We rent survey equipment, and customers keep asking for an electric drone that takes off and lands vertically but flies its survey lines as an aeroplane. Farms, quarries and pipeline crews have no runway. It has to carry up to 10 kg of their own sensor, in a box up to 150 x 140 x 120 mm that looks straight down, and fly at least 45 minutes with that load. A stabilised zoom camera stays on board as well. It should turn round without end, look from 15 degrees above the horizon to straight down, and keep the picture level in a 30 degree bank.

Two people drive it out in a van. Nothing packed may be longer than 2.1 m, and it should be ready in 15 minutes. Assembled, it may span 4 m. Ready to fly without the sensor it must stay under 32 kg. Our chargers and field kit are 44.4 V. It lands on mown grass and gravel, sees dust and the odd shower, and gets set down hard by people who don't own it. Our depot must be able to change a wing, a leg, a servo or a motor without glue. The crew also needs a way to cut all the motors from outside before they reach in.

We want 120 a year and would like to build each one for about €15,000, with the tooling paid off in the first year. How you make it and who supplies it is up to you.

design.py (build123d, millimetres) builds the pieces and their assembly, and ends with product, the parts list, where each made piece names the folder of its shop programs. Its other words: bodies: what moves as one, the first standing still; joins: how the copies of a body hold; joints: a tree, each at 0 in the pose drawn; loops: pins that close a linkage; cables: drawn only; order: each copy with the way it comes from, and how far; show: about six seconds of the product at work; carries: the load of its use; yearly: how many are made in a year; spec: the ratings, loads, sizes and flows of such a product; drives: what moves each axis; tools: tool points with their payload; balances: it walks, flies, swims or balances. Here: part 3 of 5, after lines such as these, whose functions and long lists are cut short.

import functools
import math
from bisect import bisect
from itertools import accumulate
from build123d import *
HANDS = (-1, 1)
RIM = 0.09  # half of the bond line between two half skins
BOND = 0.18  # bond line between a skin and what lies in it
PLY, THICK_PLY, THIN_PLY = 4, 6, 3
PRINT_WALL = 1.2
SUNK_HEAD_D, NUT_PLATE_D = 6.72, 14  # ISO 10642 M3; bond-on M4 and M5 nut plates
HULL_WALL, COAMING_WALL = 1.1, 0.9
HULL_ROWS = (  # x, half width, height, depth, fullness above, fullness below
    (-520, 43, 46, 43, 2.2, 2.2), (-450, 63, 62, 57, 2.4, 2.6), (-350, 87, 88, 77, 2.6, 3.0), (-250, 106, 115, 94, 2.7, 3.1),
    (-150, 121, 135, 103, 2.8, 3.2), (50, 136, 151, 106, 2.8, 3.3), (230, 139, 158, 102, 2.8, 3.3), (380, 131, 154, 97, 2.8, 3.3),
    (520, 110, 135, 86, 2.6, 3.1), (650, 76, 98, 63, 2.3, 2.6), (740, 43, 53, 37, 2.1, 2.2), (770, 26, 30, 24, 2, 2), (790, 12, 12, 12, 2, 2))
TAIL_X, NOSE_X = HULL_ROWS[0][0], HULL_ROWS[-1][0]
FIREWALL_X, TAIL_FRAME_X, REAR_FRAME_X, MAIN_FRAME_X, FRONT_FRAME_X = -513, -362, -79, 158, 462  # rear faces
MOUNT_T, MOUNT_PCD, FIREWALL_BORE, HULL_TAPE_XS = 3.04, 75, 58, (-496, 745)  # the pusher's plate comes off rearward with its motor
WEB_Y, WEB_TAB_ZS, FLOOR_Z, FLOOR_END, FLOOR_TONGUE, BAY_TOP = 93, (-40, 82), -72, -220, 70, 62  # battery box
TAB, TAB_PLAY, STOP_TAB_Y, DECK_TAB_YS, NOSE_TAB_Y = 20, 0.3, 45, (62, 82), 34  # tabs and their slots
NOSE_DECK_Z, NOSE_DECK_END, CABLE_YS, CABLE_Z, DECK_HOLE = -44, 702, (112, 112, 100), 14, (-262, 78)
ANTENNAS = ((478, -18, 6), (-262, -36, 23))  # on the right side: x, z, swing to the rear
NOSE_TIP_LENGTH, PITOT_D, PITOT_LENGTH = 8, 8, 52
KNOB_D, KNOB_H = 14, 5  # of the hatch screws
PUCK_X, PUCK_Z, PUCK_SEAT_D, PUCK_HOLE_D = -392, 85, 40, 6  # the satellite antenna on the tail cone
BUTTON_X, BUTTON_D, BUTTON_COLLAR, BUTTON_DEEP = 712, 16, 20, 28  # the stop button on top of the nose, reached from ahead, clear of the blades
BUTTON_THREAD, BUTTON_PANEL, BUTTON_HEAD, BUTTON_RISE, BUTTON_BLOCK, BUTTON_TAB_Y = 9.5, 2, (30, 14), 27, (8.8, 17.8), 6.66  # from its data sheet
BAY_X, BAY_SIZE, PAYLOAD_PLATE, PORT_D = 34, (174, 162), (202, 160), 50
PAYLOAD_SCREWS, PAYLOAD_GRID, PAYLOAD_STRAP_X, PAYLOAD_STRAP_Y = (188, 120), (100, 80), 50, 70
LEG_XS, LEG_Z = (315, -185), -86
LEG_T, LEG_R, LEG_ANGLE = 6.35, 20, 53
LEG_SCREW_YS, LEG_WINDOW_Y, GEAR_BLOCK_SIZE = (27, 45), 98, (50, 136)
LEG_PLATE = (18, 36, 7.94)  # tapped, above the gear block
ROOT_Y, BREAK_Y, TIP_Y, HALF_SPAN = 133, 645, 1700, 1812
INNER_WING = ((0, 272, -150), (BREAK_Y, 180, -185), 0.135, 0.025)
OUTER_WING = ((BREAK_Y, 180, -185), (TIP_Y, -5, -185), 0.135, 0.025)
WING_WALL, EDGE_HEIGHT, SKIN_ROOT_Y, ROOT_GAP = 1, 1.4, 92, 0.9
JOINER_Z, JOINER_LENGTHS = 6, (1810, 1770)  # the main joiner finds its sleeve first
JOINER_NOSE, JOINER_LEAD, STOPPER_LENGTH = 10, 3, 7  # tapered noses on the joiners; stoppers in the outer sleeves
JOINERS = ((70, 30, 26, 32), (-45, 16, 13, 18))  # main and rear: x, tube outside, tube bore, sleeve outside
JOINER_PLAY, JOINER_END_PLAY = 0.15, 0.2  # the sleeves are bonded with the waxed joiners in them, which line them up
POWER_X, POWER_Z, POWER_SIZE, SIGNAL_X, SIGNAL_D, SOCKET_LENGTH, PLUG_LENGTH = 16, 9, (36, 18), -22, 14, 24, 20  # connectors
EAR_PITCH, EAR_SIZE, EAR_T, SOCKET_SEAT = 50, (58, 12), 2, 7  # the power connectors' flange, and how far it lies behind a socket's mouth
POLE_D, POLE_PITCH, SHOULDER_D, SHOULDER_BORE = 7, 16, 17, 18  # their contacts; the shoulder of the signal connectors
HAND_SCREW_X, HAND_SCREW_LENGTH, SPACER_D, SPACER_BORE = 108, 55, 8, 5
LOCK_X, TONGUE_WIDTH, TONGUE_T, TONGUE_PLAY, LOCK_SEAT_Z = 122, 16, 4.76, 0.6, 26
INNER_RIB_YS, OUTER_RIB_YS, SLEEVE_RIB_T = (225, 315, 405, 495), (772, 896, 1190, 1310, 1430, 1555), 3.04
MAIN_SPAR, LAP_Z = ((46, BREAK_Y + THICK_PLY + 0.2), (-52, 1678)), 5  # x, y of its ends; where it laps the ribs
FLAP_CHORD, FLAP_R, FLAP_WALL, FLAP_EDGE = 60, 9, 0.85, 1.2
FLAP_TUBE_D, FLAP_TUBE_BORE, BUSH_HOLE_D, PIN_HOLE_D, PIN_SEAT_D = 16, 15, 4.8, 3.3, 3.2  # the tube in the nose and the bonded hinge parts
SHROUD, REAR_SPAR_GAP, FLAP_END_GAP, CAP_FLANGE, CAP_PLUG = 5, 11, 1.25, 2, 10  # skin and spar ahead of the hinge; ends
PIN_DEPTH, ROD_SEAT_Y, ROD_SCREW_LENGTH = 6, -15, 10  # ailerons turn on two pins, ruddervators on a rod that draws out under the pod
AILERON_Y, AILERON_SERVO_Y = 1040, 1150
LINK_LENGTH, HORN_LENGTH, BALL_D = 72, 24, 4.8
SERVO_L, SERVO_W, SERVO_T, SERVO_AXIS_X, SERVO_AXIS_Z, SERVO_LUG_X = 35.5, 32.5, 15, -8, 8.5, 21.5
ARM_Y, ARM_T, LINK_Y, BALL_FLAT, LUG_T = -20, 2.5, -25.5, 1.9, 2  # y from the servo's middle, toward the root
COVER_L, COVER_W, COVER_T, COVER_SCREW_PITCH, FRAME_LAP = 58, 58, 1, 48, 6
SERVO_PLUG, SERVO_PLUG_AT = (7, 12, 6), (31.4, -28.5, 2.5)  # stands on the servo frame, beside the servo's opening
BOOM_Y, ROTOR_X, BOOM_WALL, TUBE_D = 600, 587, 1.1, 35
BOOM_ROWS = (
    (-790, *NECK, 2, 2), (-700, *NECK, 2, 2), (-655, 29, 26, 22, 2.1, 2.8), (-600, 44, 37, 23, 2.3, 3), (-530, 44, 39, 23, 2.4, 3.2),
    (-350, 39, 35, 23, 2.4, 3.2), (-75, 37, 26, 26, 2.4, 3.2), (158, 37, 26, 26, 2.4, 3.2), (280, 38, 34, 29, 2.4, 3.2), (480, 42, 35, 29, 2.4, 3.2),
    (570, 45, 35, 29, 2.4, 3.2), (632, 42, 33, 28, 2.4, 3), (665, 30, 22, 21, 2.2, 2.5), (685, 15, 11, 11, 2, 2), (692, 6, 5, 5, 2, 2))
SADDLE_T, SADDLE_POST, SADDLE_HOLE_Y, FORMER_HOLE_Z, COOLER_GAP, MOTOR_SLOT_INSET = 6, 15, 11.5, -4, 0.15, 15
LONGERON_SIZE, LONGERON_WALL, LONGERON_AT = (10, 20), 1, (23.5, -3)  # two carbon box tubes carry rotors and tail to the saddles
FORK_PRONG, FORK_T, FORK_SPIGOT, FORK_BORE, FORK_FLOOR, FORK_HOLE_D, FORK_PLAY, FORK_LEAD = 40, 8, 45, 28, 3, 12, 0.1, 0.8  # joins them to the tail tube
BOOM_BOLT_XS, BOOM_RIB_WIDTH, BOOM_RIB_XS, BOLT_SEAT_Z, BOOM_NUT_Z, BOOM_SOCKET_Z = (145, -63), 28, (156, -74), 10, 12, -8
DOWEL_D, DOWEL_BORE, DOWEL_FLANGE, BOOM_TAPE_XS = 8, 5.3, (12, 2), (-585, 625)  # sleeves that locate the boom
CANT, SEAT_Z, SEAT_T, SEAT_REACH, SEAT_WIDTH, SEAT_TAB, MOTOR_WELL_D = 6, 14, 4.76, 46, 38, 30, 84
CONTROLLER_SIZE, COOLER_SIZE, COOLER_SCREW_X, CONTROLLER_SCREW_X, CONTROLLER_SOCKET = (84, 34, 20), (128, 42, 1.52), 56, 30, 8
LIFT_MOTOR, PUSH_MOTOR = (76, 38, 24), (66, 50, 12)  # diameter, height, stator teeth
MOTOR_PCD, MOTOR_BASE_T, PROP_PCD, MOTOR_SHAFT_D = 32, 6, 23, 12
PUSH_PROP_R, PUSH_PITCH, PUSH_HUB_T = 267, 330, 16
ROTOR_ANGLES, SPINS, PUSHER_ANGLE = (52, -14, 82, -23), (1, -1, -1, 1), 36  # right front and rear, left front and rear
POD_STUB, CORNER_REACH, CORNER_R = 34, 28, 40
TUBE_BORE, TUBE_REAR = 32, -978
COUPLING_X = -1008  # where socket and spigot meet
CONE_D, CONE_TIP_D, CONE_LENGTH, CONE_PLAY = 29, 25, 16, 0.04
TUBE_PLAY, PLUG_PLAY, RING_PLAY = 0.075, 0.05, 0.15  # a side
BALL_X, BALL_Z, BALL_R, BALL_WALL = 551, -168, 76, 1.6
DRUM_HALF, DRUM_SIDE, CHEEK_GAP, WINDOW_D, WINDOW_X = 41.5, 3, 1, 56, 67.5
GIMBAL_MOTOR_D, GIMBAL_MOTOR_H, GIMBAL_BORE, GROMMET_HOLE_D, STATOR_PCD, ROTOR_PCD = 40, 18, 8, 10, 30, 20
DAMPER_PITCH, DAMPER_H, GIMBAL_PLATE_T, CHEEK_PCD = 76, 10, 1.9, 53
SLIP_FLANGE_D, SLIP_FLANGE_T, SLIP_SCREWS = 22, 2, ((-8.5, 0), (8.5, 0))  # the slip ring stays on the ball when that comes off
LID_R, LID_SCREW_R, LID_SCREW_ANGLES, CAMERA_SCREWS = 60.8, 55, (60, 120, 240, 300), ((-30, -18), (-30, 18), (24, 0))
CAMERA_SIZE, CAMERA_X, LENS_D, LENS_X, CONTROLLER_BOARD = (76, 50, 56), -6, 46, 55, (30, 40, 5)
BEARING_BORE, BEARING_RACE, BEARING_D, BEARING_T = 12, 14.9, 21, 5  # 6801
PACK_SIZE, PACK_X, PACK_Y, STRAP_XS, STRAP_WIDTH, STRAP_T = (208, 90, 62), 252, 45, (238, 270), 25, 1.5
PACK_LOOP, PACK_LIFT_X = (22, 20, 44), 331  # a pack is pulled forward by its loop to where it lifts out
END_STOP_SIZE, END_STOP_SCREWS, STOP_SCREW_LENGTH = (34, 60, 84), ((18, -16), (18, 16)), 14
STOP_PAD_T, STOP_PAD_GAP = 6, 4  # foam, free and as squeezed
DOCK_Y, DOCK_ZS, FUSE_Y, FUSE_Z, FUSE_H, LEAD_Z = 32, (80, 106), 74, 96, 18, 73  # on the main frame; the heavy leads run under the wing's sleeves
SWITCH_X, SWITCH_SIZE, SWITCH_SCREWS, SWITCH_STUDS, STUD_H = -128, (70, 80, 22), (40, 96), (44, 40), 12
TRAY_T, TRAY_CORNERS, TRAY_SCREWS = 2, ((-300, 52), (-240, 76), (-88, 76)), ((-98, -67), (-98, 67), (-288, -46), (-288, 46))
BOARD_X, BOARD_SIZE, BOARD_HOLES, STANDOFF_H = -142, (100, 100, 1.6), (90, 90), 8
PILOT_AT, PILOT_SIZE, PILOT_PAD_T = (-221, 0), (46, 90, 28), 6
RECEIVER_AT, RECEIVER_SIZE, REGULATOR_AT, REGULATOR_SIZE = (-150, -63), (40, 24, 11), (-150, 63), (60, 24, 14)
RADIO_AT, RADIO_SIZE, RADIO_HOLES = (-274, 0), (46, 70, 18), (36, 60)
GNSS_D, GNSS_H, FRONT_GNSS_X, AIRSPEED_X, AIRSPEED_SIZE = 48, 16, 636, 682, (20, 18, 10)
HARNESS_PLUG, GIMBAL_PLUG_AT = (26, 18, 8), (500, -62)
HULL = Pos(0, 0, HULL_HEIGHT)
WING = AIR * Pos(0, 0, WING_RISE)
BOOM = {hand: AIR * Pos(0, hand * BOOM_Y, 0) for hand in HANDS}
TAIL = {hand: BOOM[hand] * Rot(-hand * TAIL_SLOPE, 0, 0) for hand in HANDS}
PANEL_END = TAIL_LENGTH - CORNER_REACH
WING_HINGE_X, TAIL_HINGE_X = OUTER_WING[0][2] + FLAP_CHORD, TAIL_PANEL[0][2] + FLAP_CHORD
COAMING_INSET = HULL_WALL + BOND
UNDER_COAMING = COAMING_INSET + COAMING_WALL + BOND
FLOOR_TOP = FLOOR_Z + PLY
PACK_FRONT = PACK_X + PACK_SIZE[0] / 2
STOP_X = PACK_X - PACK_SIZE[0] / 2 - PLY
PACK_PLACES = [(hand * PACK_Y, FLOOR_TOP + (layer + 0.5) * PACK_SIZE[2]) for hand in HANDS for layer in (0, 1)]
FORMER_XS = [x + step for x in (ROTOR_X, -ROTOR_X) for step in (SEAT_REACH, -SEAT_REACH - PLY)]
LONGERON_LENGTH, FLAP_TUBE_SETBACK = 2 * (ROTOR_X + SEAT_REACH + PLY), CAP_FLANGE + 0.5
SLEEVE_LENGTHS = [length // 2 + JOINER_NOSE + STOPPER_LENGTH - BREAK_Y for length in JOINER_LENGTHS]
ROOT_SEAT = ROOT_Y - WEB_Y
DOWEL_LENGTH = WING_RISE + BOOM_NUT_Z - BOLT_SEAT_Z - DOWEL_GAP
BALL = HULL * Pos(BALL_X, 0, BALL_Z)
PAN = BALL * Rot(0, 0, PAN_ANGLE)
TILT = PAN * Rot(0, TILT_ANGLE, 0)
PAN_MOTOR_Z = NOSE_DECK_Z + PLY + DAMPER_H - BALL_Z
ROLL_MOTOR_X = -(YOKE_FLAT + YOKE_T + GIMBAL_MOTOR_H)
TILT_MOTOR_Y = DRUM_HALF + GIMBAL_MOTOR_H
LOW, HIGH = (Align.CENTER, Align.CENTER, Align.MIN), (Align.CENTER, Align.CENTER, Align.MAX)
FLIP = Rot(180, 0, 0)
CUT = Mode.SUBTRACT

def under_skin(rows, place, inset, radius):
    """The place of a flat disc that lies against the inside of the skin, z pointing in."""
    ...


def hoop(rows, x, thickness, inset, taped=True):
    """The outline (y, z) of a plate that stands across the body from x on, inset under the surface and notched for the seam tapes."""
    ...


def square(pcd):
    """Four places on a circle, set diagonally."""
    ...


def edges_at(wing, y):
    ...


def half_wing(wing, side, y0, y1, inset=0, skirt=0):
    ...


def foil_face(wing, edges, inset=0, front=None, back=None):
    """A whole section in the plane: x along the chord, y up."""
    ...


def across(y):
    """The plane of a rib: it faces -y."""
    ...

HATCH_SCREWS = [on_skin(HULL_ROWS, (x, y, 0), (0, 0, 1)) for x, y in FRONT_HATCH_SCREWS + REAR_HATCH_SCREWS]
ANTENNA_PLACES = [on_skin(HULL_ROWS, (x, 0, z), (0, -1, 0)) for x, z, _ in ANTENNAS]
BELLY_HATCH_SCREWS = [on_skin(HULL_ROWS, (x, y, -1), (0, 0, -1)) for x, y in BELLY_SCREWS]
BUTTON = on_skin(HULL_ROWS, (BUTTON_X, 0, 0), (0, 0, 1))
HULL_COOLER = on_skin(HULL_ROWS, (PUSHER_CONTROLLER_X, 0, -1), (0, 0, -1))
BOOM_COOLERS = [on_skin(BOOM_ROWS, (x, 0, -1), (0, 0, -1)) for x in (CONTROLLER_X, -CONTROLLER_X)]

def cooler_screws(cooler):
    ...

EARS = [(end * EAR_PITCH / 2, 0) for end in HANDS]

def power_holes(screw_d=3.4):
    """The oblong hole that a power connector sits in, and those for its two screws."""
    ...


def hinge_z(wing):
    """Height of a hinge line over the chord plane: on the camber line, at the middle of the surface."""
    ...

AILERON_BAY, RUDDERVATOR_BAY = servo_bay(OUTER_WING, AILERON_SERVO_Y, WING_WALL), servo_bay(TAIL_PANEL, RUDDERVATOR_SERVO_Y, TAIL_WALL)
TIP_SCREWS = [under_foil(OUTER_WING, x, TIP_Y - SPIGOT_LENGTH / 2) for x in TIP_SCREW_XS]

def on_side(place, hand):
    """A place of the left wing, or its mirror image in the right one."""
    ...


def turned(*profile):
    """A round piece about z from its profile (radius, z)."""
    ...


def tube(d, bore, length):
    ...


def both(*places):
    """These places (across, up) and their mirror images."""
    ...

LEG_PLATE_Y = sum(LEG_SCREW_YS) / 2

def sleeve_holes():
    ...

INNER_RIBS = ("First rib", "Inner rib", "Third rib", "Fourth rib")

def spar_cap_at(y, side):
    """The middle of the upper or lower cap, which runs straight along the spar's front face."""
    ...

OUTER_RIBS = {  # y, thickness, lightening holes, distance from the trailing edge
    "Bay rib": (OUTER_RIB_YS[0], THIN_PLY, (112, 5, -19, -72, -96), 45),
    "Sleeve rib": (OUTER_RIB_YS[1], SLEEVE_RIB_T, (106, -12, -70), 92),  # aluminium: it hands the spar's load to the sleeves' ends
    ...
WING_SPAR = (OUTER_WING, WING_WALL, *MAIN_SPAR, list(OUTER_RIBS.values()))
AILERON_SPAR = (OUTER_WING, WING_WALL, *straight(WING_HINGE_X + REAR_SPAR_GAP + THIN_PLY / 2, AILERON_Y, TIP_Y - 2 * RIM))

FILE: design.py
def make_boom_rib(hand):
    """Takes the boom's two dowels and bolts, its socket and the tongue of the outer wing."""
    y0, y1 = BOOM_Y - BOOM_RIB_WIDTH / 2, BOOM_Y + BOOM_RIB_WIDTH / 2
    socket_top, socket_seat = BOOM_SOCKET_Z + SOCKET_LENGTH, BOOM_SOCKET_Z + SOCKET_SEAT
    with BuildPart() as rib:
        loft([across(y) * foil_face(INNER_WING, edges_at(INNER_WING, y), WING_WALL + BOND, *BOOM_RIB_XS) for y in (y0, y1)], ruled=True)
        with BuildSketch(across(y1)):
            add(sleeve_holes())
            with Locations((SIGNAL_X - 2, JOINER_Z + 3)):
                SlotOverall(28, 17, rotation=90)
            with Locations((POWER_X, socket_top)):
                RectangleRounded(POWER_SIZE[0] - 2, 22, 4)
            with Locations((LOCK_X - 22, JOINER_Z)):
                SlotOverall(30, 16, rotation=90)
        extrude(amount=BOOM_RIB_WIDTH, mode=CUT)
        with BuildSketch(mode=Mode.PRIVATE) as pockets:
            add(foil_face(INNER_WING, edges_at(INNER_WING, y1), WING_WALL + BOND + 2.5, BOOM_RIB_XS[0] - 2.5, BOOM_RIB_XS[1] + 2.5))
            for x, _, _, sleeve in JOINERS:
                with Locations((x, JOINER_Z)):
                    Circle(sleeve / 2 + 2.5, mode=CUT)
            with Locations((POWER_X, socket_seat + 2.5)):
                Rectangle(EAR_SIZE[0] + 8, 40, align=(Align.CENTER, Align.MAX), mode=CUT)
            with Locations((LOCK_X, JOINER_Z)):
                Rectangle(TONGUE_WIDTH + 5, TONGUE_T + 5, mode=CUT)
        for y, hollow in ((y0, 8), (y1, -8)):
            extrude(across(y) * pockets.sketch, hollow, dir=(0, 1, 0), mode=CUT)
        with Locations(across(y1) * Pos(LOCK_X, JOINER_Z)):
            Box(TONGUE_WIDTH + TONGUE_PLAY, TONGUE_T + TONGUE_PLAY, BOOM_RIB_WIDTH - 4, align=LOW, mode=CUT)
        with BuildSketch(Plane.XY.offset(socket_seat)), Locations((POWER_X, BOOM_Y)):
            SlotOverall(EAR_SIZE[0] + 3.5, POWER_SIZE[1] + 3.5)
        extrude(amount=-20, mode=CUT)
        extrude(Pos(POWER_X, BOOM_Y, socket_seat) * power_holes(2.3), socket_top - socket_seat + 1, dir=(0, 0, 1), mode=CUT)
        with Locations((LOCK_X, BOOM_Y, LOCK_SEAT_Z)):
            Cylinder(4.5 / 2, 28, align=HIGH, mode=CUT)
            Cylinder(4, 10, align=LOW, mode=CUT)
        with Locations(*[(x, BOOM_Y, BOOM_NUT_Z) for x in BOOM_BOLT_XS]):
            Cylinder(NUT_PLATE_D / 2 + 0.3, 20, align=LOW, mode=CUT)
            Cylinder(DOWEL_D / 2 + 0.2, 40, align=HIGH, mode=CUT)
        if hand < 0:
            mirror(about=Plane.XZ, mode=Mode.REPLACE)
    return rib.part


def make_joiner_nose(k):
    """Leads a joiner into its sleeves; z = 0 is the tube's end."""
    r, shank = JOINERS[k][1] / 2, JOINERS[k][2] / 2 - 0.15
    bore = min(shank, r - JOINER_LEAD) - PRINT_WALL
    return turned((bore, -8), (shank - 0.4, -8), (shank, -7.6), (shank, 0), (r - 0.15, 0), (r - JOINER_LEAD, JOINER_NOSE - JOINER_END_PLAY), (bore, JOINER_NOSE - JOINER_END_PLAY))


def make_stopper(k):
    """Ends an outer sleeve, so that the joiner can't wander; z = 0 is the sleeve's end."""
    rim, shank = JOINERS[k][3] / 2, (JOINERS[k][1] + JOINER_PLAY) / 2 - 0.15
    return turned((1.5, -STOPPER_LENGTH), (shank - 0.4, -STOPPER_LENGTH), (shank, 0.4 - STOPPER_LENGTH), (shank, 0), (rim - 0.1, 0), (rim - 0.1, PRINT_WALL), (shank - PRINT_WALL, PRINT_WALL),
                  (shank - PRINT_WALL, 2 - STOPPER_LENGTH), (1.5, 2 - STOPPER_LENGTH))


def make_tongue():
    """Reaches from the outer wing into the boom rib; its origin is the lock screw's thread."""
    shoulder = BREAK_Y + THICK_PLY - BOOM_Y
    with BuildPart() as tongue:
        with BuildSketch() as outline:
            with Locations((0, -10)):
                Rectangle(TONGUE_WIDTH, shoulder + 15, align=(Align.CENTER, Align.MIN))
            chamfer(outline.vertices().group_by(Axis.Y)[0], 3)
            with Locations((0, shoulder)):
                RectangleRounded(36, 10, 2, align=(Align.CENTER, Align.MIN))
        extrude(amount=TONGUE_T)
        Hole(2)  # M4
    return tongue.part


# ---- Servo bays


def make_servo_frame(wing, wall, bay, out):
    with BuildPart() as frame:
        with Locations(bay * Pos(0, 0, 2.5)):
            Box(COVER_L + 2 * FRAME_LAP, COVER_W + 2 * FRAME_LAP, 6, align=HIGH)
        add(half_wing(wing, -1, bay.position.Y - COVER_W, bay.position.Y + COVER_W, wall + BOND, 4), mode=Mode.INTERSECT)
        for amount, mode in ((2.5, Mode.ADD), (-4, CUT)):  # the cover's flat seat
            with BuildSketch(Plane(bay).offset(-BOND)):
                RectangleRounded(COVER_L + 0.2, COVER_W + 0.2, 4.1)
            extrude(amount=amount, mode=mode)
        with Locations(bay):
            with GridLocations(COVER_SCREW_PITCH, COVER_SCREW_PITCH, 2, 2):
                Cylinder(3.5, 7.5, align=LOW)
                Cylinder(1.7 / 2, 20, mode=CUT)
            Box(2 * SERVO_LUG_X + 13, 13, SERVO_AXIS_Z + SERVO_T / 2, align=LOW)
            with Locations((0, SERVO_W / 2 + 0.3)):
                Box(SERVO_L + 0.8, SERVO_W / 2 - ARM_Y + 3, 40, align=(Align.CENTER, Align.MAX, Align.CENTER), mode=CUT)
            with Locations((0, 0, SERVO_AXIS_Z + LUG_T / 2)):
                Box(2 * SERVO_LUG_X + 9, 8.6, 20, align=HIGH, mode=CUT)
            with GridLocations(2 * SERVO_LUG_X, 1, 2, 1):
                Cylinder(1.7 / 2, 40, mode=CUT)
        if out < 0:
            mirror(about=Plane.XZ, mode=Mode.REPLACE)
    return frame.part


def make_servo_cover():
    with BuildPart() as cover:
        with BuildSketch():
            RectangleRounded(COVER_L, COVER_W, 4)
            with GridLocations(COVER_SCREW_PITCH, COVER_SCREW_PITCH, 2, 2):
                Circle(2.4 / 2, mode=CUT)
            with Locations((SERVO_AXIS_X, ARM_Y)):
                SlotOverall(24, ARM_T + 2, mode=CUT)
        extrude(amount=COVER_T)
    return cover.part


def make_servo_case():
    with BuildPart() as case:
        Box(SERVO_L, SERVO_W, SERVO_T)
        fillet(case.edges().filter_by(Axis.Y), 2)
        with BuildSketch():
            SlotOverall(2 * SERVO_LUG_X + 8, 8)
            with GridLocations(2 * SERVO_LUG_X, 1, 2, 1):
                Circle(2.4 / 2, mode=CUT)
        extrude(amount=LUG_T / 2, both=True)
        with Locations(across(-SERVO_W / 2) * Pos(SERVO_AXIS_X, 0)):
            Hole(3, 6)
    return case.part


def make_servo_arm():
    with BuildPart() as arm:
        with BuildSketch(across(ARM_Y)):
            Circle(5.5)
            Polygon((-4.5, 0), (-3.5, -HORN_LENGTH), (3.5, -HORN_LENGTH), (4.5, 0), align=None)
            with Locations((0, -HORN_LENGTH)):
                Circle(3.5)
                Circle(2.2 / 2, mode=CUT)
        extrude(amount=ARM_T / 2, both=True)
        with Locations(across(ARM_Y)):
            Cylinder(2.96, -ARM_Y - SERVO_W / 2 + 5.9, align=HIGH)  # 25 tooth spline
    return arm.part


def make_pushrod():
    with BuildPart() as rod:
        with BuildSketch():
            with Locations((3, 0)):
                Rectangle(LINK_LENGTH - 6, 1.25, align=(Align.MIN, Align.MIN))
            with Locations((10, 0), (LINK_LENGTH - 10, 0)):
                Rectangle(12, 2.2, align=(Align.CENTER, Align.MIN))
        revolve(axis=Axis.X)
        with Locations(Plane.XZ), Locations((0, 0), (LINK_LENGTH, 0)):
            Cylinder(4.5, 3)
            Sphere(BALL_D / 2 + 0.03, mode=CUT)
    return rod.part


def make_link_ball():
    with BuildPart() as ball:
        Sphere(BALL_D / 2)
        Box(BALL_D + 1, BALL_D + 1, 2 * BALL_FLAT, mode=Mode.INTERSECT)
        Cylinder(1.7, ARM_Y - ARM_T / 2 - LINK_Y, align=LOW)
        Hole(2.1 / 2)
    return ball.part


# ---- Inside the booms


def longeron_holes():
    with BuildSketch() as holes, Locations(*both(LONGERON_AT)):
        Rectangle(*[side + TAB_PLAY for side in LONGERON_SIZE])
    return holes.sketch


def make_longeron():
    with BuildPart() as longeron:
        with BuildSketch(Plane.YZ):
            RectangleRounded(*LONGERON_SIZE, 1)
            Rectangle(*[side - 2 * LONGERON_WALL for side in LONGERON_SIZE], mode=CUT)
        extrude(amount=LONGERON_LENGTH / 2, both=True)
    return longeron.part


PRONG_SIZE = [side - 2 * (LONGERON_WALL + FORK_PLAY) for side in LONGERON_SIZE]


def fork_outline():
    """The flange: a disc on the tube's end with a bar across it."""
    with BuildSketch() as outline:
        Circle(TUBE_D / 2)
        with Locations((0, LONGERON_AT[1])):
            Rectangle(2 * LONGERON_AT[0] + PRONG_SIZE[0], PRONG_SIZE[1])
        fillet([corner for corner in outline.vertices() if abs(corner.Y) > 1 and abs(corner.X) < TUBE_D / 2], 6.5)
    return outline.sketch


def prong_faces():
    with BuildSketch() as faces, Locations(*both(LONGERON_AT)):
        Rectangle(*PRONG_SIZE)
    return faces.sketch


def make_tail_fork():
    """Its prongs are bonded into the longerons and its spigot into the tail tube; z runs forward from the longerons' ends."""
    r, end = TUBE_BORE / 2 - TUBE_PLAY, -FORK_T - FORK_SPIGOT
    with BuildPart() as fork:
        extrude(fork_outline(), FORK_T, dir=(0, 0, -1))
        extrude(prong_faces(), FORK_PRONG, dir=(0, 0, 1))
        add(turned((0, -FORK_T), (r, -FORK_T), (r, end + 0.5), (r - 0.5, end), (0, end)))
        chamfer(fork.edges().group_by(Axis.Z)[-1], FORK_LEAD)
        with Locations((0, 0, -FORK_FLOOR)):
            Cylinder(FORK_BORE / 2, -end, align=HIGH, mode=CUT)
        Hole(FORK_HOLE_D / 2)
    return fork.part


def make_boom_dowel():
    (flange, t), r = DOWEL_FLANGE, DOWEL_D / 2
    return turned((DOWEL_BORE / 2, 0), (flange / 2, 0), (flange / 2, t), (r, t), (r, DOWEL_LENGTH - 1.5), (r - 0.5, DOWEL_LENGTH), (DOWEL_BORE / 2, DOWEL_LENGTH))

def make_former(k):
    """Carries one end of a motor seat, leaning outward; turned over, it serves the other boom."""
    with BuildPart() as former:
        with BuildSketch():
            add(hoop(BOOM_ROWS, FORMER_XS[k], PLY, BOOM_WALL + BOND))
            with Locations(Pos(0, SEAT_Z) * Rot(0, 0, -CANT) * Pos(0, -SEAT_T / 2)):
                Rectangle(SEAT_TAB + TAB_PLAY, SEAT_T + TAB_PLAY, mode=CUT)
            with Locations((0, FORMER_HOLE_Z)):
                SlotOverall(26, 14, mode=CUT)
            add(longeron_holes(), mode=CUT)
        extrude(amount=PLY)
    return former.part


def make_motor_seat():
    with BuildPart() as seat:
        with BuildSketch():
            Rectangle(2 * SEAT_REACH, SEAT_WIDTH)
            Rectangle(2 * (SEAT_REACH + PLY), SEAT_TAB)
            Circle(10, mode=CUT)
            with Locations(*square(MOTOR_PCD)):
                Circle(4.5 / 2, mode=CUT)
            with GridLocations(LIFT_MOTOR[0] - 2 * MOTOR_SLOT_INSET + 2, 1, 2, 1):
                RectangleRounded(9, 20, 3, mode=CUT)
            with GridLocations(2 * (SEAT_REACH - 9), 1, 2, 1):
                RectangleRounded(10, 26, 3, mode=CUT)
        extrude(amount=SEAT_T)
    return seat.part


def make_saddle():
    with BuildPart() as saddle:
        with BuildSketch(Plane.YZ):
            add(hoop(BOOM_ROWS, 0, 1, BOOM_WALL + BOND))
            add(longeron_holes(), mode=CUT)
            with Locations(*both((SADDLE_HOLE_Y, FORMER_HOLE_Z))):
                SlotOverall(24, 7, rotation=90, mode=CUT)  # cables
        extrude(amount=SADDLE_T / 2, both=True)
        with BuildSketch(Plane.YZ):
            add(hoop(BOOM_ROWS, 0, 1, BOOM_WALL + BOND))
            Rectangle(SADDLE_POST, 60, mode=Mode.INTERSECT)
        extrude(amount=SADDLE_POST / 2, both=True)
        Hole(DOWEL_D / 2 + 0.15)
        with Locations((0, 0, BOLT_SEAT_Z + DOWEL_FLANGE[1])):
            Cylinder(DOWEL_FLANGE[0] / 2 + 0.15, 60, align=HIGH, mode=CUT)
    return saddle.part


def make_cooler():
    with BuildPart() as cooler:
        with BuildSketch():
            RectangleRounded(*COOLER_SIZE[:2], 10)
            for x, d in ((COOLER_SCREW_X, 4.5), (CONTROLLER_SCREW_X, 3.4)):
                with GridLocations(2 * x, 1, 2, 1):
                    Circle(d / 2, mode=CUT)
        extrude(amount=COOLER_SIZE[2])
    return cooler.part


# ---- Bought units, by their outsides


def make_case(size, holes=()):
    """An electronic unit that stands on z = 0, with M3 holes in its base."""
    with BuildPart() as case:
        with BuildSketch():
            RectangleRounded(*size[:2], 3)
        extrude(amount=size[2])
        for at in holes:
            with Locations(at):
                Cylinder(1.5, 6, align=LOW, mode=CUT)
    return case.part


def make_sleeve(k, length):
    _, d, _, sleeve = JOINERS[k]
    return tube(sleeve, d + JOINER_PLAY, length)


def make_controller():
    """Its supply and its motor plug into the face that looks into the boom."""
    with BuildPart() as controller:
        add(make_case(CONTROLLER_SIZE, [(end * CONTROLLER_SCREW_X, 0) for end in HANDS]))
        with Locations((0, 0, CONTROLLER_SIZE[2])), GridLocations(2 * CONTROLLER_SCREW_X, 1, 2, 1):
            Box(12, CONTROLLER_SIZE[1] - 6, CONTROLLER_SOCKET, align=HIGH, mode=CUT)
    return controller.part


def make_flap_tube(length):
    return tube(FLAP_TUBE_D, FLAP_TUBE_BORE, length - 2 * FLAP_TUBE_SETBACK)


def make_pack():
    depth, width, height = PACK_LOOP
    with BuildPart() as pack:
        Box(*PACK_SIZE)
        fillet(pack.edges().filter_by(Axis.X), 4)
        with BuildSketch(Plane.XZ), Locations((PACK_SIZE[0] / 2, 0)):
            RectangleRounded(2 * depth, height, 12)
            RectangleRounded(2 * (depth - STRAP_T), height - 2 * STRAP_T, 12 - STRAP_T, mode=CUT)
        extrude(amount=width / 2, both=True)
    return pack.part


def power_body(length, seat=0):
    """An oblong housing that ends on z = 0."""
    with BuildPart() as body:
        with BuildSketch():
            SlotOverall(*POWER_SIZE)
        extrude(amount=-length)
        if seat:
            with BuildSketch(Plane.XY.offset(-seat)):
                SlotOverall(*EAR_SIZE)
                with Locations(*EARS):
                    Circle(3.2 / 2, mode=CUT)
            extrude(amount=EAR_T)
    return body.part


def make_power_socket(length=SOCKET_LENGTH, seat=SOCKET_SEAT):
    with BuildPart() as socket:
        add(power_body(length, seat))
        for wall, depth, taper in ((1.5, 1.3, 45), (2.8, 8.5, 0)):
            with BuildSketch():
                SlotOverall(*[side - 2 * wall for side in POWER_SIZE])
            extrude(amount=-depth, taper=taper, mode=CUT)
        with Locations((POWER_SIZE[0] / 2 - 3, 0, -1.5)):
            Box(2, 1.6, 7, align=HIGH)  # key
        with Locations((0, 0, -2)), GridLocations(POLE_PITCH, 1, 2, 1):
            Cylinder(POLE_D / 2, 7, align=HIGH)
    return socket.part


def make_power_plug(seat=EAR_T):
    with BuildPart() as plug:
        add(power_body(PLUG_LENGTH, seat))
        for z, height, taper in ((0, 6.5, 0), (6.5, 1.5, 40)):
            with BuildSketch(Plane.XY.offset(z)):
                SlotOverall(*[side - 6 for side in POWER_SIZE])
            extrude(amount=height, taper=taper)
        with Locations((POWER_SIZE[0] / 2 - 3, 0, 0.5)):
            Box(2.4, 2, 8, align=LOW, mode=CUT)
        with GridLocations(POLE_PITCH, 1, 2, 1):
            Cylinder(POLE_D / 2, 8, align=LOW, mode=CUT)
    return plug.part


def make_fuse():
    return power_body(FUSE_H, FUSE_H)


def make_main_switch():
    with BuildPart() as switch:
        add(make_case(SWITCH_SIZE))
        with BuildSketch():
            RectangleRounded(SWITCH_SCREWS[0] + 12, SWITCH_SCREWS[1] + 12, 3)
            with GridLocations(*SWITCH_SCREWS, 2, 2):
                Circle(4.5 / 2, mode=CUT)
        extrude(amount=THIN_PLY)
        with Locations((0, 0, SWITCH_SIZE[2])), GridLocations(*SWITCH_STUDS, 2, 2):
            Cylinder(7, STUD_H / 2, align=LOW)
            Cylinder(3, STUD_H, align=LOW)
    return switch.part


def make_button_body():  # the stop button stands on the skin's outside, z pointing out
    with BuildPart() as body:
        Cylinder(BUTTON_COLLAR / 2, 5, align=LOW)
        fillet(body.edges().group_by(Axis.Z)[-1], 1.2)
        Cylinder(BUTTON_D / 2, BUTTON_THREAD, align=HIGH)
        Cylinder(0.41 * BUTTON_D + 0.15, 10, align=LOW, mode=CUT)
    return body.part


def make_button_head():
    d, height = BUTTON_HEAD
    with BuildPart() as head:
        with Locations((0, 0, BUTTON_RISE)):
            Cylinder(d / 2, height, align=HIGH)
        fillet(head.edges().group_by(Axis.Z)[-1], height / 2)
        fillet(head.edges().group_by(Axis.Z)[0], 1.5)
        with Locations((0, 0, 4.2)):
            Cylinder(0.41 * BUTTON_D, BUTTON_RISE - 7, align=LOW)
        with BuildSketch(Plane.XY.offset(BUTTON_RISE)):  # arrows that show the way to turn
            for angle in (0, 120, 240):
                SlotArc(CenterArc((0, 0), 0.19 * d, angle, 60), 0.035 * d)
                with PolarLocations(0.19 * d, 1, angle):
                    RegularPolygon(0.07 * d, 3, rotation=30)
        extrude(amount=-0.7, mode=CUT)
    return head.part


def make_button_nut():
    with BuildPart() as nut, Locations((0, 0, -BUTTON_PANEL)):
        Cylinder(BUTTON_COLLAR / 2, 4, align=HIGH)
        with PolarLocations(BUTTON_COLLAR / 2, 12):
            Cylinder(1, 4, align=HIGH, mode=CUT)
        Cylinder(BUTTON_D / 2, 4, align=HIGH, mode=CUT)
    return nut.part


def make_button_contacts():
    width, length = BUTTON_BLOCK
    with BuildPart() as contacts:
        with BuildSketch(Plane.XY.offset(-BUTTON_THREAD)):
            RectangleRounded(BUTTON_COLLAR, BUTTON_COLLAR, 2)
        extrude(amount=-6)
        with Locations((0, 0, -BUTTON_DEEP)):
            with GridLocations(width, 1, 2, 1):
                Box(width - 0.3, length, BUTTON_DEEP - BUTTON_THREAD - 6, align=LOW)
            with GridLocations(width, 2 * BUTTON_TAB_Y, 2, 2):
                Box(2.8, 0.5, 6, align=HIGH)  # solder tabs
    return contacts.part


def make_strap(width, height):
    with BuildPart() as strap:
        with BuildSketch(Plane.YZ), Locations((0, height / 2)):
            RectangleRounded(width + 2 * STRAP_T, height + 2 * STRAP_T, STRAP_T)
            Rectangle(width, height, mode=CUT)
        extrude(amount=STRAP_WIDTH / 2, both=True)
    return strap.part


def signal_body(length):
    """The outline of a round connector from its back to its face on z = 0; its shoulder lies against the back of a rib or wall."""
    r = SIGNAL_D / 2
    return (0, -length), (r, -length), (r, -THICK_PLY - 2), (SHOULDER_D / 2, -THICK_PLY - 2), (SHOULDER_D / 2, -THICK_PLY), (r, -THICK_PLY), (r, 0)


def make_signal_socket():
    return turned(*signal_body(SOCKET_LENGTH), (5.4, 0), (4.15, -1.5), (4.15, -8.5), (0, -8.5))


def make_signal_plug():
    return turned(*signal_body(PLUG_LENGTH), (4, 0), (4, 7), (3, 8), (0, 8))


def make_antenna_socket():
    """SMA bulkhead socket; z = 0 is the face that lies against the inside of the skin, and z points in."""
    return turned((0, -8), (6.35 / 2, -8), (6.35 / 2, 0), (5.5, 0), (5.5, 2), (2.5, 2), (2.5, 10), (0, 10))


def make_gnss():
    return turned((0, 0), (GNSS_D / 2, 0), (GNSS_D / 2, GNSS_H - 5), (GNSS_D / 2 - 5, GNSS_H), (0, GNSS_H))


def make_camera():
    with BuildPart() as camera:
        with Locations((CAMERA_X, 0, 0)):
            Box(*CAMERA_SIZE)
        fillet(camera.edges().filter_by(Axis.X), 3)
        with Locations(Plane.YZ):
            Cylinder(LENS_D / 2, LENS_X, align=LOW)
        with Locations(across(-CAMERA_SIZE[1] / 2)), Locations(*CAMERA_SCREWS):
            Hole(1.5, 6)
    return camera.part


def make_gimbal_stator():
    r = GIMBAL_MOTOR_D / 2
    with BuildPart() as stator:
        add(turned((5.03, 0), (r, 0), (r, 5), (8, 5), (8, 6.5), (r - 4.5, 6.5), (r - 4.5, 12), (8, 12), (8, 12.95), (5.03, 12.95)))
        with Locations(*square(STATOR_PCD)):
            Cylinder(1.5, 5, align=LOW, mode=CUT)
        with Locations(*SLIP_SCREWS):
            Cylinder(1, 5, align=LOW, mode=CUT)
    return stator.part


def make_gimbal_rotor():
    r, bore, top = GIMBAL_MOTOR_D / 2, GIMBAL_BORE / 2, GIMBAL_MOTOR_H
    with BuildPart() as rotor:
        add(turned((bore, 1), (5, 1), (5, 13), (r - 4, 13), (r - 4, 5.5), (r, 5.5), (r, top), (bore, top)))
        with Locations((0, 0, top)), Locations(*square(ROTOR_PCD)):
            Hole(1.5, 5)
    return rotor.part


def make_slip_ring_case():
    r = SLIP_FLANGE_D / 2
    with BuildPart() as case:
        add(turned((2.53, 0), (r, 0), (r, SLIP_FLANGE_T), (6.25, SLIP_FLANGE_T), (6.25, 20), (0, 20), (0, 12), (2.53, 12)))
        with Locations(*SLIP_SCREWS):
            Hole(2.4 / 2)
    return case.part


def make_slip_ring_rotor():
    return turned((0, -12), (GIMBAL_BORE / 2 - 0.05, -12), (GIMBAL_BORE / 2 - 0.05, -3), (2.5, -3), (2.5, 11.95), (0, 11.95))


def make_damper_plate():
    return turned((0, -10), (2, -10), (2, 0), (4.7, 0), (4.7, 1), (0, 1))


def make_damper_rubber():
    return turned((0, 1), (5, 1), (5, DAMPER_H - 1), (0, DAMPER_H - 1))


# ---- Standard parts

HEADS = {  # diameter, height, key
    ("ISO4762", 2): (3.8, 2, 1.5), ("ISO4762", 3): (5.5, 3, 2.5), ("ISO4762", 4): (7, 4, 3), ("ISO4762", 5): (8.5, 5, 4),
    ("ISO7380", 3): (5.7, 1.65, 2), ("ISO7380", 4): (7.6, 2.2, 2.5), ("ISO7380", 5): (9.5, 2.75, 3),
    ("ISO10642", 3): (SUNK_HEAD_D, 0, 2), ("TAPPING", 2.2): (4.2, 1.83, 1.5), ("TAPPING", 2.9): (5.5, 2.41, 2)}

SCREWS = {  # standard, diameter, length. Those that go into tapped metal carry a nylon locking patch; nuts and nut plates lock by themselves.
    "Tray screw": ("ISO7380", 4, 12), "Leg screw": ("ISO7380", 5, 20), "Standoff screw": ("ISO7380", 3, 5), "Radio screw": ("ISO7380", 3, 6),
    "Switch screw": ("ISO7380", 4, 12), "Payload screw": ("ISO7380", 4, 16), "Plug screw": ("ISO7380", 3, 10), "Boom plug screw": ("TAPPING", 2.9, 9.5),
    "Lock screw": ("ISO4762", 4, 25), "Boom bolt": ("ISO4762", 5, 55), "Cooler screw": ("ISO7380", 4, 10), "Controller screw": ("ISO7380", 3, 6),
    "Lift motor screw": ("ISO7380", 4, 10), "Pusher motor screw": ("ISO7380", 4, 8), "Mount screw": ("ISO7380", 4, 14), "Propeller screw": ("ISO4762", 3, 16),
    "Servo screw": ("TAPPING", 2.2, 6.5), "Cover screw": ("TAPPING", 2.2, 6.5), "Link screw": ("ISO4762", 2, 12), "Bridge screw": ("TAPPING", 2.9, 9.5), "Tip screw": ("TAPPING", 2.9, 9.5),
    "Pan stator screw": ("ISO7380", 3, 6), "Slip ring screw": ("ISO4762", 2, 6), "Plate screw": ("ISO7380", 3, 6), "Rotor screw": ("ISO7380", 3, 8), "Roll stator screw": ("ISO7380", 3, 12),
    "Roll rotor screw": ("ISO10642", 3, 10), "Yoke screw": ("TAPPING", 2.9, 13), "Cheek screw": ("TAPPING", 2.2, 6.5), "Lid screw": ("ISO10642", 3, 6), "Camera screw": ("ISO10642", 3, 20)}


@functools.cache
def make_screw(kind, d, length):
    head, height, key = HEADS[kind, d]
    r, rim = d / 2, head / 2
    tip = ((0.1 * d, -length), (r, 0.8 * d - length)) if kind == "TAPPING" else ((0.38 * d, -length), (r, 0.12 * d - length))
    top = {"ISO4762": ((r, 0), (rim, 0), (rim, 0.9 * height), (0.9 * rim, height)),
           "ISO7380": ((r, 0), (rim, 0), (rim, 0.15 * height), (0.9 * rim, 0.4 * height), (0.45 * rim, height)),
           "TAPPING": ((r, 0), (rim, 0), (rim, 0.58 * height), (0.66 * rim, height)),
           "ISO10642": ((r, r - rim), (rim, 0))}[kind]
    with BuildPart() as screw:
        add(turned((0, -length), *tip, *top, (0, height)))
        with BuildSketch(Plane.XY.offset(height)):
            RegularPolygon(key / 2, 6, major_radius=False)
        extrude(amount=-0.35 * d, mode=CUT)
    return screw.part


def make_nut(d, flats, height, collar=0):
    with BuildPart() as nut:
        with BuildSketch():
            RegularPolygon(flats / 2, 6, major_radius=False)
        extrude(amount=height - collar)
        Cylinder(0.46 * flats, height, align=LOW)
        Hole(d / 2)
    return nut.part


def make_inner_race():
    return tube(BEARING_RACE, BEARING_BORE, BEARING_T)


def make_outer_race():
    return tube(BEARING_D, BEARING_RACE + 0.1, BEARING_T)


def make_nut_plate(d=4):
    foot = min(4 * d, NUT_PLATE_D) / 2
    return turned((d / 2, 0), (foot, 0), (foot, 0.8), (d / 2 + 1.5, 0.8), (d / 2 + 1.5, d + 1), (d / 2, d + 1))


def make_insert(d, length):
    return turned((d / 2, -length), (d / 2 + 0.5, -length), (d / 2 + 0.5, 0), (d / 2, 0))


def make_hand_screw(length):
    return turned((0, -length), (2, -length), (2, 0), (4.5, 0), (4.5, 5), (8, 6), (8, 10), (0, 10))


def make_hatch_screw():
    r = KNOB_D / 2
    with BuildPart() as screw:
        add(turned((0, -10), (2, -10), (2, 0), (4, 0), (4, 1), (r, 1), (r, KNOB_H - 1), (r - 1.5, KNOB_H), (0, KNOB_H)))
        with Locations((0, 0, 1)), PolarLocations(r + 0.4, 12):
            Cylinder(1, KNOB_H, align=LOW, mode=CUT)
    return screw.part


def make_rod_screw():
    with BuildPart() as screw:
        add(turned((1.55, -ROD_SCREW_LENGTH), (3, -ROD_SCREW_LENGTH), (3, 0), (5, 0), (5, 2.5), (1.55, 2.5)))
        with Locations((0, 0, 2.5)):
            Box(12, 1.2, 1.3, align=HIGH, mode=CUT)
    return screw.part


def make_hinge_bush():
    return turned((1.52, -4.25), (2.25, -4.25), (2.25, 0), (3.75, 0), (3.75, 0.75), (1.52, 0.75))


def make_hinge_pin(length=16):
    return turned((0, 0), (1.2, 0), (1.5, 0.3), (1.5, length - 0.3), (1.2, length), (0, length))


# ---- Places. Every list runs from the right side to the left.

TO_X, TO_REAR = Rot(0, 90, 0), Rot(0, -90, 0)  # z of a round piece along +x or -x


def to_y(hand):
    """z of a round piece along +y (hand 1) or -y."""
    return Rot(-90 * hand, 0, 0)


def spread(places, *steps):
    """Each place moved by each step in turn; a step is a location or a point."""
    return [place * (step if isinstance(step, Location) else Pos(*step)) for place in places for step in steps]


def grid(length, width):
    return [(a * length / 2, b * width / 2) for a in HANDS for b in HANDS]


def frame_at(frame, x):
    return [frame * Plane.YZ.offset(x).location]


def rib_at(frame, hand, y, thickness):
    return frame * across(hand * (y + thickness / 2) + thickness / 2).location


def ribs_at(y, thickness):
    return [rib_at(WING, hand, y, thickness) for hand in HANDS]


def spar_at(frame, out, spar):
    (x0, y0), (x1, y1) = spar[2:4]
    along = Vector(x1 - x0, out * (y1 - y0))
    return frame * Plane((x0, out * y0), along, along.cross(Vector(0, 0, 1))).location * Pos(0, 0, -THIN_PLY / 2)


def spar_cap_place(hand, side):
    root, tip = (Vector(at.X, hand * at.Y, at.Z) for at in (spar_cap_at(y, side) for _, y in MAIN_SPAR))
    return WING * Plane((root + tip) / 2, (tip - root).cross(Vector(0, 0, 1)), tip - root).location


def spanwise(x, y, z=JOINER_Z):
    """A place in each wing, z pointing to its tip."""
    return [WING * Pos(x, hand * y, z) * to_y(hand) for hand in HANDS]


def upright(z, *xs):
    """Places in both boom ribs."""
    return [WING * Pos(x, hand * BOOM_Y, z) for hand in HANDS for x in xs]


BOOMS = list(BOOM.values())
LEGS = [HULL * Pos(x, 0, LEG_Z) * Rot(0, 0, 90 - 90 * hand) for x in LEG_XS for hand in HANDS]
LEG_HOLES = spread(LEGS, *[Pos(0, y, -LEG_T) * FLIP for y in LEG_SCREW_YS])
PITOT = HULL * Pos(NOSE_X + 2 * RIM, 0, 0) * TO_X
TRAY = HULL * Pos(0, 0, PLY / 2 + TRAY_T)
BOARD = TRAY * Pos(BOARD_X, 0, STANDOFF_H)
SWITCH, PAYLOAD = HULL * Pos(SWITCH_X, 0, FLOOR_TOP), HULL * Pos(BAY_X, 0, FLOOR_Z)
NOSE_DECK = HULL * Pos(0, 0, NOSE_DECK_Z + PLY)
PACKS = [HULL * Pos(PACK_X, y, z) for y, z in PACK_PLACES]
END_STOP = HULL * Pos(PACK_FRONT + STOP_PAD_GAP, 0, FLOOR_TOP)
# A dock's plus is at its key. It looks outward on the lower docks and inward on the upper ones, so that the outer poles make the series link.
DOCKS = [frame_at(HULL, MAIN_FRAME_X + PLY + SOCKET_SEAT)[0] * Pos(hand * DOCK_Y, z) * Rot(0, 0, 90 - 90 * hand * key) for hand in HANDS for z, key in zip(DOCK_ZS, (1, -1))]
FUSES = [HULL * Pos(MAIN_FRAME_X - FUSE_H, hand * FUSE_Y, FUSE_Z) * TO_REAR for hand in HANDS]
SEATS = [BOOM[hand] * Pos(x, 0, SEAT_Z) * Rot(-hand * CANT, 0, 0) for hand in HANDS for x in (ROTOR_X, -ROTOR_X)]
ROTORS = [seat * Rot(0, 0, angle) for seat, angle in zip(SEATS, ROTOR_ANGLES)]
HUBS = spread(ROTORS, (0, 0, LIFT_MOTOR[1]))
PUSHER = HULL * Pos(FIREWALL_X - MOUNT_T, 0, 0) * TO_REAR
MOUNT_HOLES = spread([PUSHER], *square(MOUNT_PCD))
PUSHER_ROTOR = PUSHER * Rot(0, 0, 90 - PUSHER_ANGLE)
PUSHER_HUB = PUSHER_ROTOR * Pos(0, 0, PUSH_MOTOR[1] + PUSH_HUB_T)
COOLERS = spread([*spread(BOOMS, *BOOM_COOLERS), HULL * HULL_COOLER], (0, 0, COOLER_GAP))
COOLER_NUTS = [*spread(BOOMS, *[under_skin(BOOM_ROWS, screw, BOOM_WALL + BOND / 2, NUT_PLATE_D / 2) for cooler in BOOM_COOLERS for screw in cooler_screws(cooler)]),
               *[HULL * under_skin(HULL_ROWS, screw, HULL_WALL + BOND / 2, NUT_PLATE_D / 2) for screw in cooler_screws(HULL_COOLER)]]
COUPLINGS = spread(BOOMS, Pos(COUPLING_X, 0, 0) * TO_X)
ROOT_SOCKETS, BOOM_SOCKETS = spanwise(POWER_X, ROOT_Y - EAR_T, POWER_Z), spread(upright(BOOM_SOCKET_Z, POWER_X), FLIP)
EAR_HOLES = spread([*spread(DOCKS, (0, 0, EAR_T - SOCKET_SEAT)), *spread(FUSES, (0, 0, EAR_T - FUSE_H)), *spread(ROOT_SOCKETS, Pos(0, 0, -ROOT_SEAT) * FLIP, FLIP)], *EARS)
RODS = [TAIL[hand] * Pos(TAIL_HINGE_X, -hand * ROD_SEAT_Y) * to_y(-hand) for hand in HANDS]
SIGNAL_SOCKETS = spanwise(SIGNAL_X, BREAK_Y) + spread(COUPLINGS, Pos(0, 0, CONE_LENGTH) * FLIP)
DAMPERS = spread([NOSE_DECK * Pos(BALL_X, 0)], *grid(DAMPER_PITCH, DAMPER_PITCH))
SLIP_RING = Pos(0, 0, PAN_MOTOR_Z)
PAN_MOTOR, ROLL_MOTOR, CHEEK_PLATE = Pos(0, 0, PAN_MOTOR_Z) * FLIP, Pos(ROLL_MOTOR_X, 0, 0) * TO_X, Pos(0, TILT_MOTOR_Y, 0) * to_y(1)
CHEEKS = [PAN * FLIP, PAN]
GIMBAL_STATORS = [BALL * PAN_MOTOR, PAN * ROLL_MOTOR, PAN * CHEEK_PLATE * FLIP]
GIMBAL_ROTORS = [PAN * PAN_MOTOR, PAN * ROLL_MOTOR, TILT * CHEEK_PLATE * FLIP]
LID = TILT * across(-DRUM_HALF).location
LID_HOLES = spread([LID], *[Rot(0, 0, angle) * Pos(LID_SCREW_R, 0) for angle in LID_SCREW_ANGLES])

# The four control surfaces: frame, way from root to tip along its y, hinge x and z, first and last y, servo bay
SURFACES = [(WING, hand, WING_HINGE_X, hinge_z(OUTER_WING), AILERON_Y, TIP_Y, AILERON_BAY) for hand in HANDS]
SURFACES += [(TAIL[hand], -hand, TAIL_HINGE_X, 0, POD_STUB, PANEL_END, RUDDERVATOR_BAY) for hand in HANDS]
OUTS = [surface[1] for surface in SURFACES]
BAYS = [frame * Pos(bay.position.X, out * bay.position.Y, bay.position.Z) * Rot(*bay.orientation) for frame, out, *_, bay in SURFACES]
SERVOS = [bay * Pos(0, 0, SERVO_AXIS_Z) * Rot(90 - 90 * out, 0, 0) for bay, out in zip(BAYS, OUTS)]


def hinge(k, y):
    """A place on the hinge of control surface k, y from the root."""
    frame, out, x, z = SURFACES[k][:4]
    return frame * Pos(x, out * y, z) * Rot(0, -math.degrees(math.atan2(z, FLAP_CHORD)), 0)


def flap_skins(*surfaces):
    return spread([hinge(k, sum(SURFACES[k][4:6]) / 2) for k in surfaces], FLIP, Pos())


def flap_ends(depth):
    """Places at root and tip of each control surface, depth inside its opening, z pointing into it."""
    return [hinge(k, y + way * depth) * to_y(way * out) for k, (_, out, _, _, *ends, _) in enumerate(SURFACES) for y, way in zip(ends, (1, -1))]


# Horn and servo arm are parallel and equally long, so the surface turns as the servo does.
PIVOTS = [hinge(k, surface[6].position.Y) for k, surface in enumerate(SURFACES)]
OUTPUTS = [Location((bay * Pos(SERVO_AXIS_X, 0, SERVO_AXIS_Z)).position, pivot.orientation) for bay, pivot in zip(BAYS, PIVOTS)]
EYES = [axis * Pos(0, out * LINK_Y, -HORN_LENGTH) * to_y(out) for pivot, output, out in zip(PIVOTS, OUTPUTS, OUTS) for axis in (pivot, output)]
PUSHRODS = [Plane(horn.position, arm.position - horn.position, Plane(horn).z_dir).location * Rot(90, 0, 0) for horn, arm in zip(EYES[::2], EYES[1::2])]

PLACES = {
    **dict.fromkeys(("Upper shell", "Lower shell", "Coaming", "Front hatch", "Rear hatch", "Belly hatch", "Turret collar", "Puck seat", "Front gear block", "Rear gear block"), [HULL]),
    "Hull tape": spread([HULL], FLIP, Pos()),
    "Firewall": frame_at(HULL, FIREWALL_X), "Tail frame": frame_at(HULL, TAIL_FRAME_X), "Rear frame": frame_at(HULL, REAR_FRAME_X),
    "Main frame": frame_at(HULL, MAIN_FRAME_X), "Front frame": frame_at(HULL, FRONT_FRAME_X), "Battery stop": frame_at(HULL, STOP_X),
    "Web": [rib_at(HULL, hand, WEB_Y, PLY) for hand in HANDS],
    "Floor": [HULL * Pos(0, 0, FLOOR_Z)], "Rear deck": [HULL * Pos(0, 0, -PLY / 2)], "Nose deck": [HULL * Pos(0, 0, NOSE_DECK_Z)],
    "Hatch screw": spread([HULL], *HATCH_SCREWS, *spread(BELLY_HATCH_SCREWS, (0, 0, BOND + COAMING_WALL))),
    "Hatch nut": [HULL * under_skin(HULL_ROWS, screw, depth - BOND / 2, NUT_PLATE_D / 2) for screws, depth in ((HATCH_SCREWS, UNDER_COAMING), (BELLY_HATCH_SCREWS, COAMING_INSET)) for screw in screws],
    "Payload plate": [PAYLOAD * Pos(0, 0, -THICK_PLY)], "Payload strap": spread([PAYLOAD], *[(end * PAYLOAD_STRAP_X, 0, -THICK_PLY) for end in HANDS]),
    "Payload screw": spread([PAYLOAD * Pos(0, 0, -THICK_PLY) * FLIP], *grid(*PAYLOAD_SCREWS)), "Payload nut": spread([PAYLOAD * Pos(0, 0, PLY)], *grid(*PAYLOAD_SCREWS)),
    "Leg": LEGS, "Leg plate": spread(LEGS, (0, LEG_PLATE_Y, FLOOR_Z - LEG_Z - LEG_PLATE[2] - 0.2)), "Leg screw": LEG_HOLES,
    "Nose tip": [PITOT], "Pitot tube": [PITOT * Pos(0, 0, NOSE_TIP_LENGTH)],
    "Antenna socket": [HULL * under_skin(HULL_ROWS, place, HULL_WALL + BOND / 2, 5.5) for place in ANTENNA_PLACES],
    **{name: [HULL * place * Rot(0, 0, -90 - swing)] for name, place, (_, _, swing) in zip(("Front antenna", "Rear antenna"), ANTENNA_PLACES, ANTENNAS)},
    # avionics and supply
    "Tray": [TRAY * Pos(0, 0, -TRAY_T)], "Tray screw": spread([TRAY], *TRAY_SCREWS), "Tray nut": spread(spread([HULL], *TRAY_SCREWS), Pos(0, 0, -PLY / 2) * FLIP),
    "Power board": [BOARD], "Standoff": spread([BOARD * Pos(0, 0, -STANDOFF_H)], *grid(*BOARD_HOLES)), "Servo regulator": [TRAY * Pos(*REGULATOR_AT)],
    "Standoff screw": spread([TRAY * Pos(BOARD_X, 0, -TRAY_T) * FLIP, BOARD * Pos(0, 0, BOARD_SIZE[2])], *grid(*BOARD_HOLES)),
    "Autopilot pad": [TRAY * Pos(*PILOT_AT)], "Autopilot": [TRAY * Pos(*PILOT_AT, PILOT_PAD_T)], "Receiver": [TRAY * Pos(*RECEIVER_AT)],
    "Radio": [TRAY * Pos(*RADIO_AT)], "Radio screw": spread([TRAY * Pos(*RADIO_AT, -TRAY_T) * FLIP], *grid(*RADIO_HOLES)),
    "GNSS receiver": [NOSE_DECK * Pos(FRONT_GNSS_X, 0), HULL * Pos(PUCK_X, 0, PUCK_Z)], "Airspeed sensor": [NOSE_DECK * Pos(AIRSPEED_X, 0)],
    "Battery pack": PACKS, "Battery dock": DOCKS, "Battery plug": spread(DOCKS, FLIP), "Battery strap": [HULL * Pos(x, 0, FLOOR_Z) for x in STRAP_XS], "Main fuse": FUSES,
    "Plug screw": EAR_HOLES, "Plug nut": spread(EAR_HOLES, Pos(0, 0, -EAR_T - PLY) * FLIP),
    "Main switch": [SWITCH], "Switch screw": spread([SWITCH * Pos(0, 0, THIN_PLY)], *grid(*SWITCH_SCREWS)), "Switch nut": spread([SWITCH * Pos(0, 0, -PLY) * FLIP], *grid(*SWITCH_SCREWS)),
    **dict.fromkeys(("Button body", "Button head", "Button contacts"), [HULL * BUTTON]),
    "Button nut": [HULL * under_skin(HULL_ROWS, BUTTON, HULL_WALL, BUTTON_COLLAR / 2) * FLIP * Pos(0, 0, BUTTON_PANEL)],
    "Harness connector": [NOSE_DECK * Pos(*GIMBAL_PLUG_AT), frame_at(HULL, REAR_FRAME_X + PLY)[0] * Pos(0, BAY_TOP + HARNESS_PLUG[1])],
    "End stop": [END_STOP], "Stop pad": [END_STOP], "Stop screw": spread([END_STOP * Pos(0, 0, PLY)], *END_STOP_SCREWS), "Stop nut": spread([END_STOP * Pos(0, 0, -PLY) * FLIP], *END_STOP_SCREWS),
    # wing
    **dict.fromkeys([f"{hand} {piece}" for hand in ("Right", "Left") for piece in (
        "inner top skin", "inner bottom skin", "outer top skin", "outer bottom skin", "inner nose tape", "outer nose tape", "wing tip", "boom rib", "aileron servo frame")], [WING]),
    **{f"{which} {piece}": places for which, (x, *_), length, sleeve in zip(("Main", "Rear"), JOINERS, JOINER_LENGTHS, SLEEVE_LENGTHS) for piece, places in (
        ("joiner", spanwise(x, -length / 2)[1:]), ("joiner nose", spanwise(x, length / 2)), ("centre sleeve", spanwise(x, -ROOT_Y)[1:]), ("inner sleeve", spanwise(x, ROOT_Y)),
        ("outer sleeve", spanwise(x, BREAK_Y)), ("stopper", spanwise(x, BREAK_Y + sleeve)))},
    "Root rib": ribs_at(ROOT_Y, PLY), "Break rib": ribs_at(BREAK_Y - THICK_PLY, THICK_PLY) + ribs_at(BREAK_Y, THICK_PLY),
    **{name: ribs_at(y, THIN_PLY) for name, y in zip(INNER_RIBS, INNER_RIB_YS)}, **{name: ribs_at(*rib[:2]) for name, rib in OUTER_RIBS.items()},
    "Tip screw": [WING * on_side(screw, hand) for hand in HANDS for screw in TIP_SCREWS],

    "Wing spar": [spar_at(WING, hand, WING_SPAR) for hand in HANDS], "Aileron spar": [spar_at(WING, hand, AILERON_SPAR) for hand in HANDS],
    "Spar cap": [spar_cap_place(hand, side) for hand in HANDS for side in (-1, 1)],
    "Hand screw": spread(spanwise(HAND_SCREW_X, WEB_Y), FLIP), "Root spacer": spanwise(HAND_SCREW_X, WEB_Y + PLY), "Root nut": spanwise(HAND_SCREW_X, ROOT_Y + PLY),
    "Tongue": [WING * Pos(LOCK_X, hand * BOOM_Y, JOINER_Z - TONGUE_T / 2) * Rot(0, 0, 90 - 90 * hand) for hand in HANDS], "Lock screw": upright(LOCK_SEAT_Z, LOCK_X),
    "Root socket": ROOT_SOCKETS, "Boom socket": BOOM_SOCKETS, "Power plug": spread(ROOT_SOCKETS + BOOM_SOCKETS, FLIP),
    "Boom plug screw": spread(spread(BOOM_SOCKETS, (0, 0, EAR_T - SOCKET_SEAT), FLIP), *EARS),
    "Signal socket": SIGNAL_SOCKETS, "Signal plug": spread(SIGNAL_SOCKETS, FLIP),
    # control surfaces
    "Aileron skin": flap_skins(0, 1), "Ruddervator skin": flap_skins(2, 3), "End cap": flap_ends(FLAP_END_GAP),
    "Aileron tube": flap_ends(FLAP_END_GAP + FLAP_TUBE_SETBACK)[:4:2], "Ruddervator tube": flap_ends(FLAP_END_GAP + FLAP_TUBE_SETBACK)[4::2],
    "Hinge rod": RODS, "Rod screw": spread(RODS, FLIP), "Rod insert": spread(RODS, FLIP),
    "Hinge pin": flap_ends(-PIN_DEPTH)[:4], "Hinge bush": spread(flap_ends(FLAP_END_GAP), FLIP), "Horn": [pivot * Pos(0, out * ARM_Y) for pivot, out in zip(PIVOTS, OUTS)],
    "Servo case": SERVOS, "Servo arm": [output * Rot(0, 0, 90 - 90 * out) for output, out in zip(OUTPUTS, OUTS)],
    "Servo screw": spread(BAYS, *[Pos(end * SERVO_LUG_X, 0, SERVO_AXIS_Z - LUG_T / 2) * FLIP for end in HANDS]),
    "Servo cover": [bay * Pos(0, 0, -BOND - COVER_T / 2) * Rot(90 - 90 * out, 0, 0) * Pos(0, 0, -COVER_T / 2) for bay, out in zip(BAYS, OUTS)],
    "Cover screw": spread(spread(BAYS, Pos(0, 0, -BOND - COVER_T) * FLIP), *grid(COVER_SCREW_PITCH, COVER_SCREW_PITCH)),
    "Servo plug": [bay * Pos(SERVO_PLUG_AT[0], out * SERVO_PLUG_AT[1], SERVO_PLUG_AT[2]) for bay, out in zip(BAYS, OUTS)],
    "Pushrod": PUSHRODS, "Link ball": EYES, "Link screw": spread(EYES, Pos(0, 0, -BALL_FLAT) * FLIP), "Link nut": spread(EYES, (0, 0, ARM_Y + ARM_T / 2 - LINK_Y)),
    # booms
    "Boom top shell": BOOMS, "Boom bottom shell": BOOMS, "Right pylon": BOOMS[:1], "Left pylon": BOOMS[1:], "Boom tape": spread(BOOMS, FLIP, Pos()),
    "Tail fork": [frame_at(boom, -LONGERON_LENGTH / 2)[0] for boom in BOOMS], "Boom dowel": spread(BOOMS, *[(x, 0, BOLT_SEAT_Z) for x in BOOM_BOLT_XS]),
    **{name: [frame_at(BOOM[hand], x + PLY / 2)[0] * Rot(0, 90 - 90 * hand, 0) * Pos(0, 0, -PLY / 2) for hand in HANDS]
       for name, x in zip(("Nose former", "Front former", "Rear former", "Neck former"), FORMER_XS)},
    "Motor seat": spread(SEATS, (0, 0, -SEAT_T)), "Saddle": spread(BOOMS, *[(x, 0) for x in BOOM_BOLT_XS]), "Longeron": spread(BOOMS, *[(0, *at) for at in both(LONGERON_AT)]),
    "Boom bolt": spread(BOOMS, *[Pos(x, 0, BOLT_SEAT_Z) * FLIP for x in BOOM_BOLT_XS]), "Boom nut": upright(BOOM_NUT_Z, *BOOM_BOLT_XS),
    "Cooler": COOLERS, "Motor controller": spread(COOLERS, FLIP), "Cooler nut": COOLER_NUTS,
    "Cooler screw": spread(COOLERS, *[(end * COOLER_SCREW_X, 0, COOLER_SIZE[2]) for end in HANDS]),
    "Controller screw": spread(COOLERS, *[(end * CONTROLLER_SCREW_X, 0, COOLER_SIZE[2]) for end in HANDS]),
    # motors
    "Lift motor base": SEATS, "Lift motor stator": SEATS, "Lift motor bell": ROTORS, "Lift motor cap": ROTORS,
    "Lift motor outer race": spread(SEATS, (0, 0, 2), (0, 0, LIFT_MOTOR[1] - 14)), "Lift motor inner race": spread(ROTORS, (0, 0, 2), (0, 0, LIFT_MOTOR[1] - 14)),
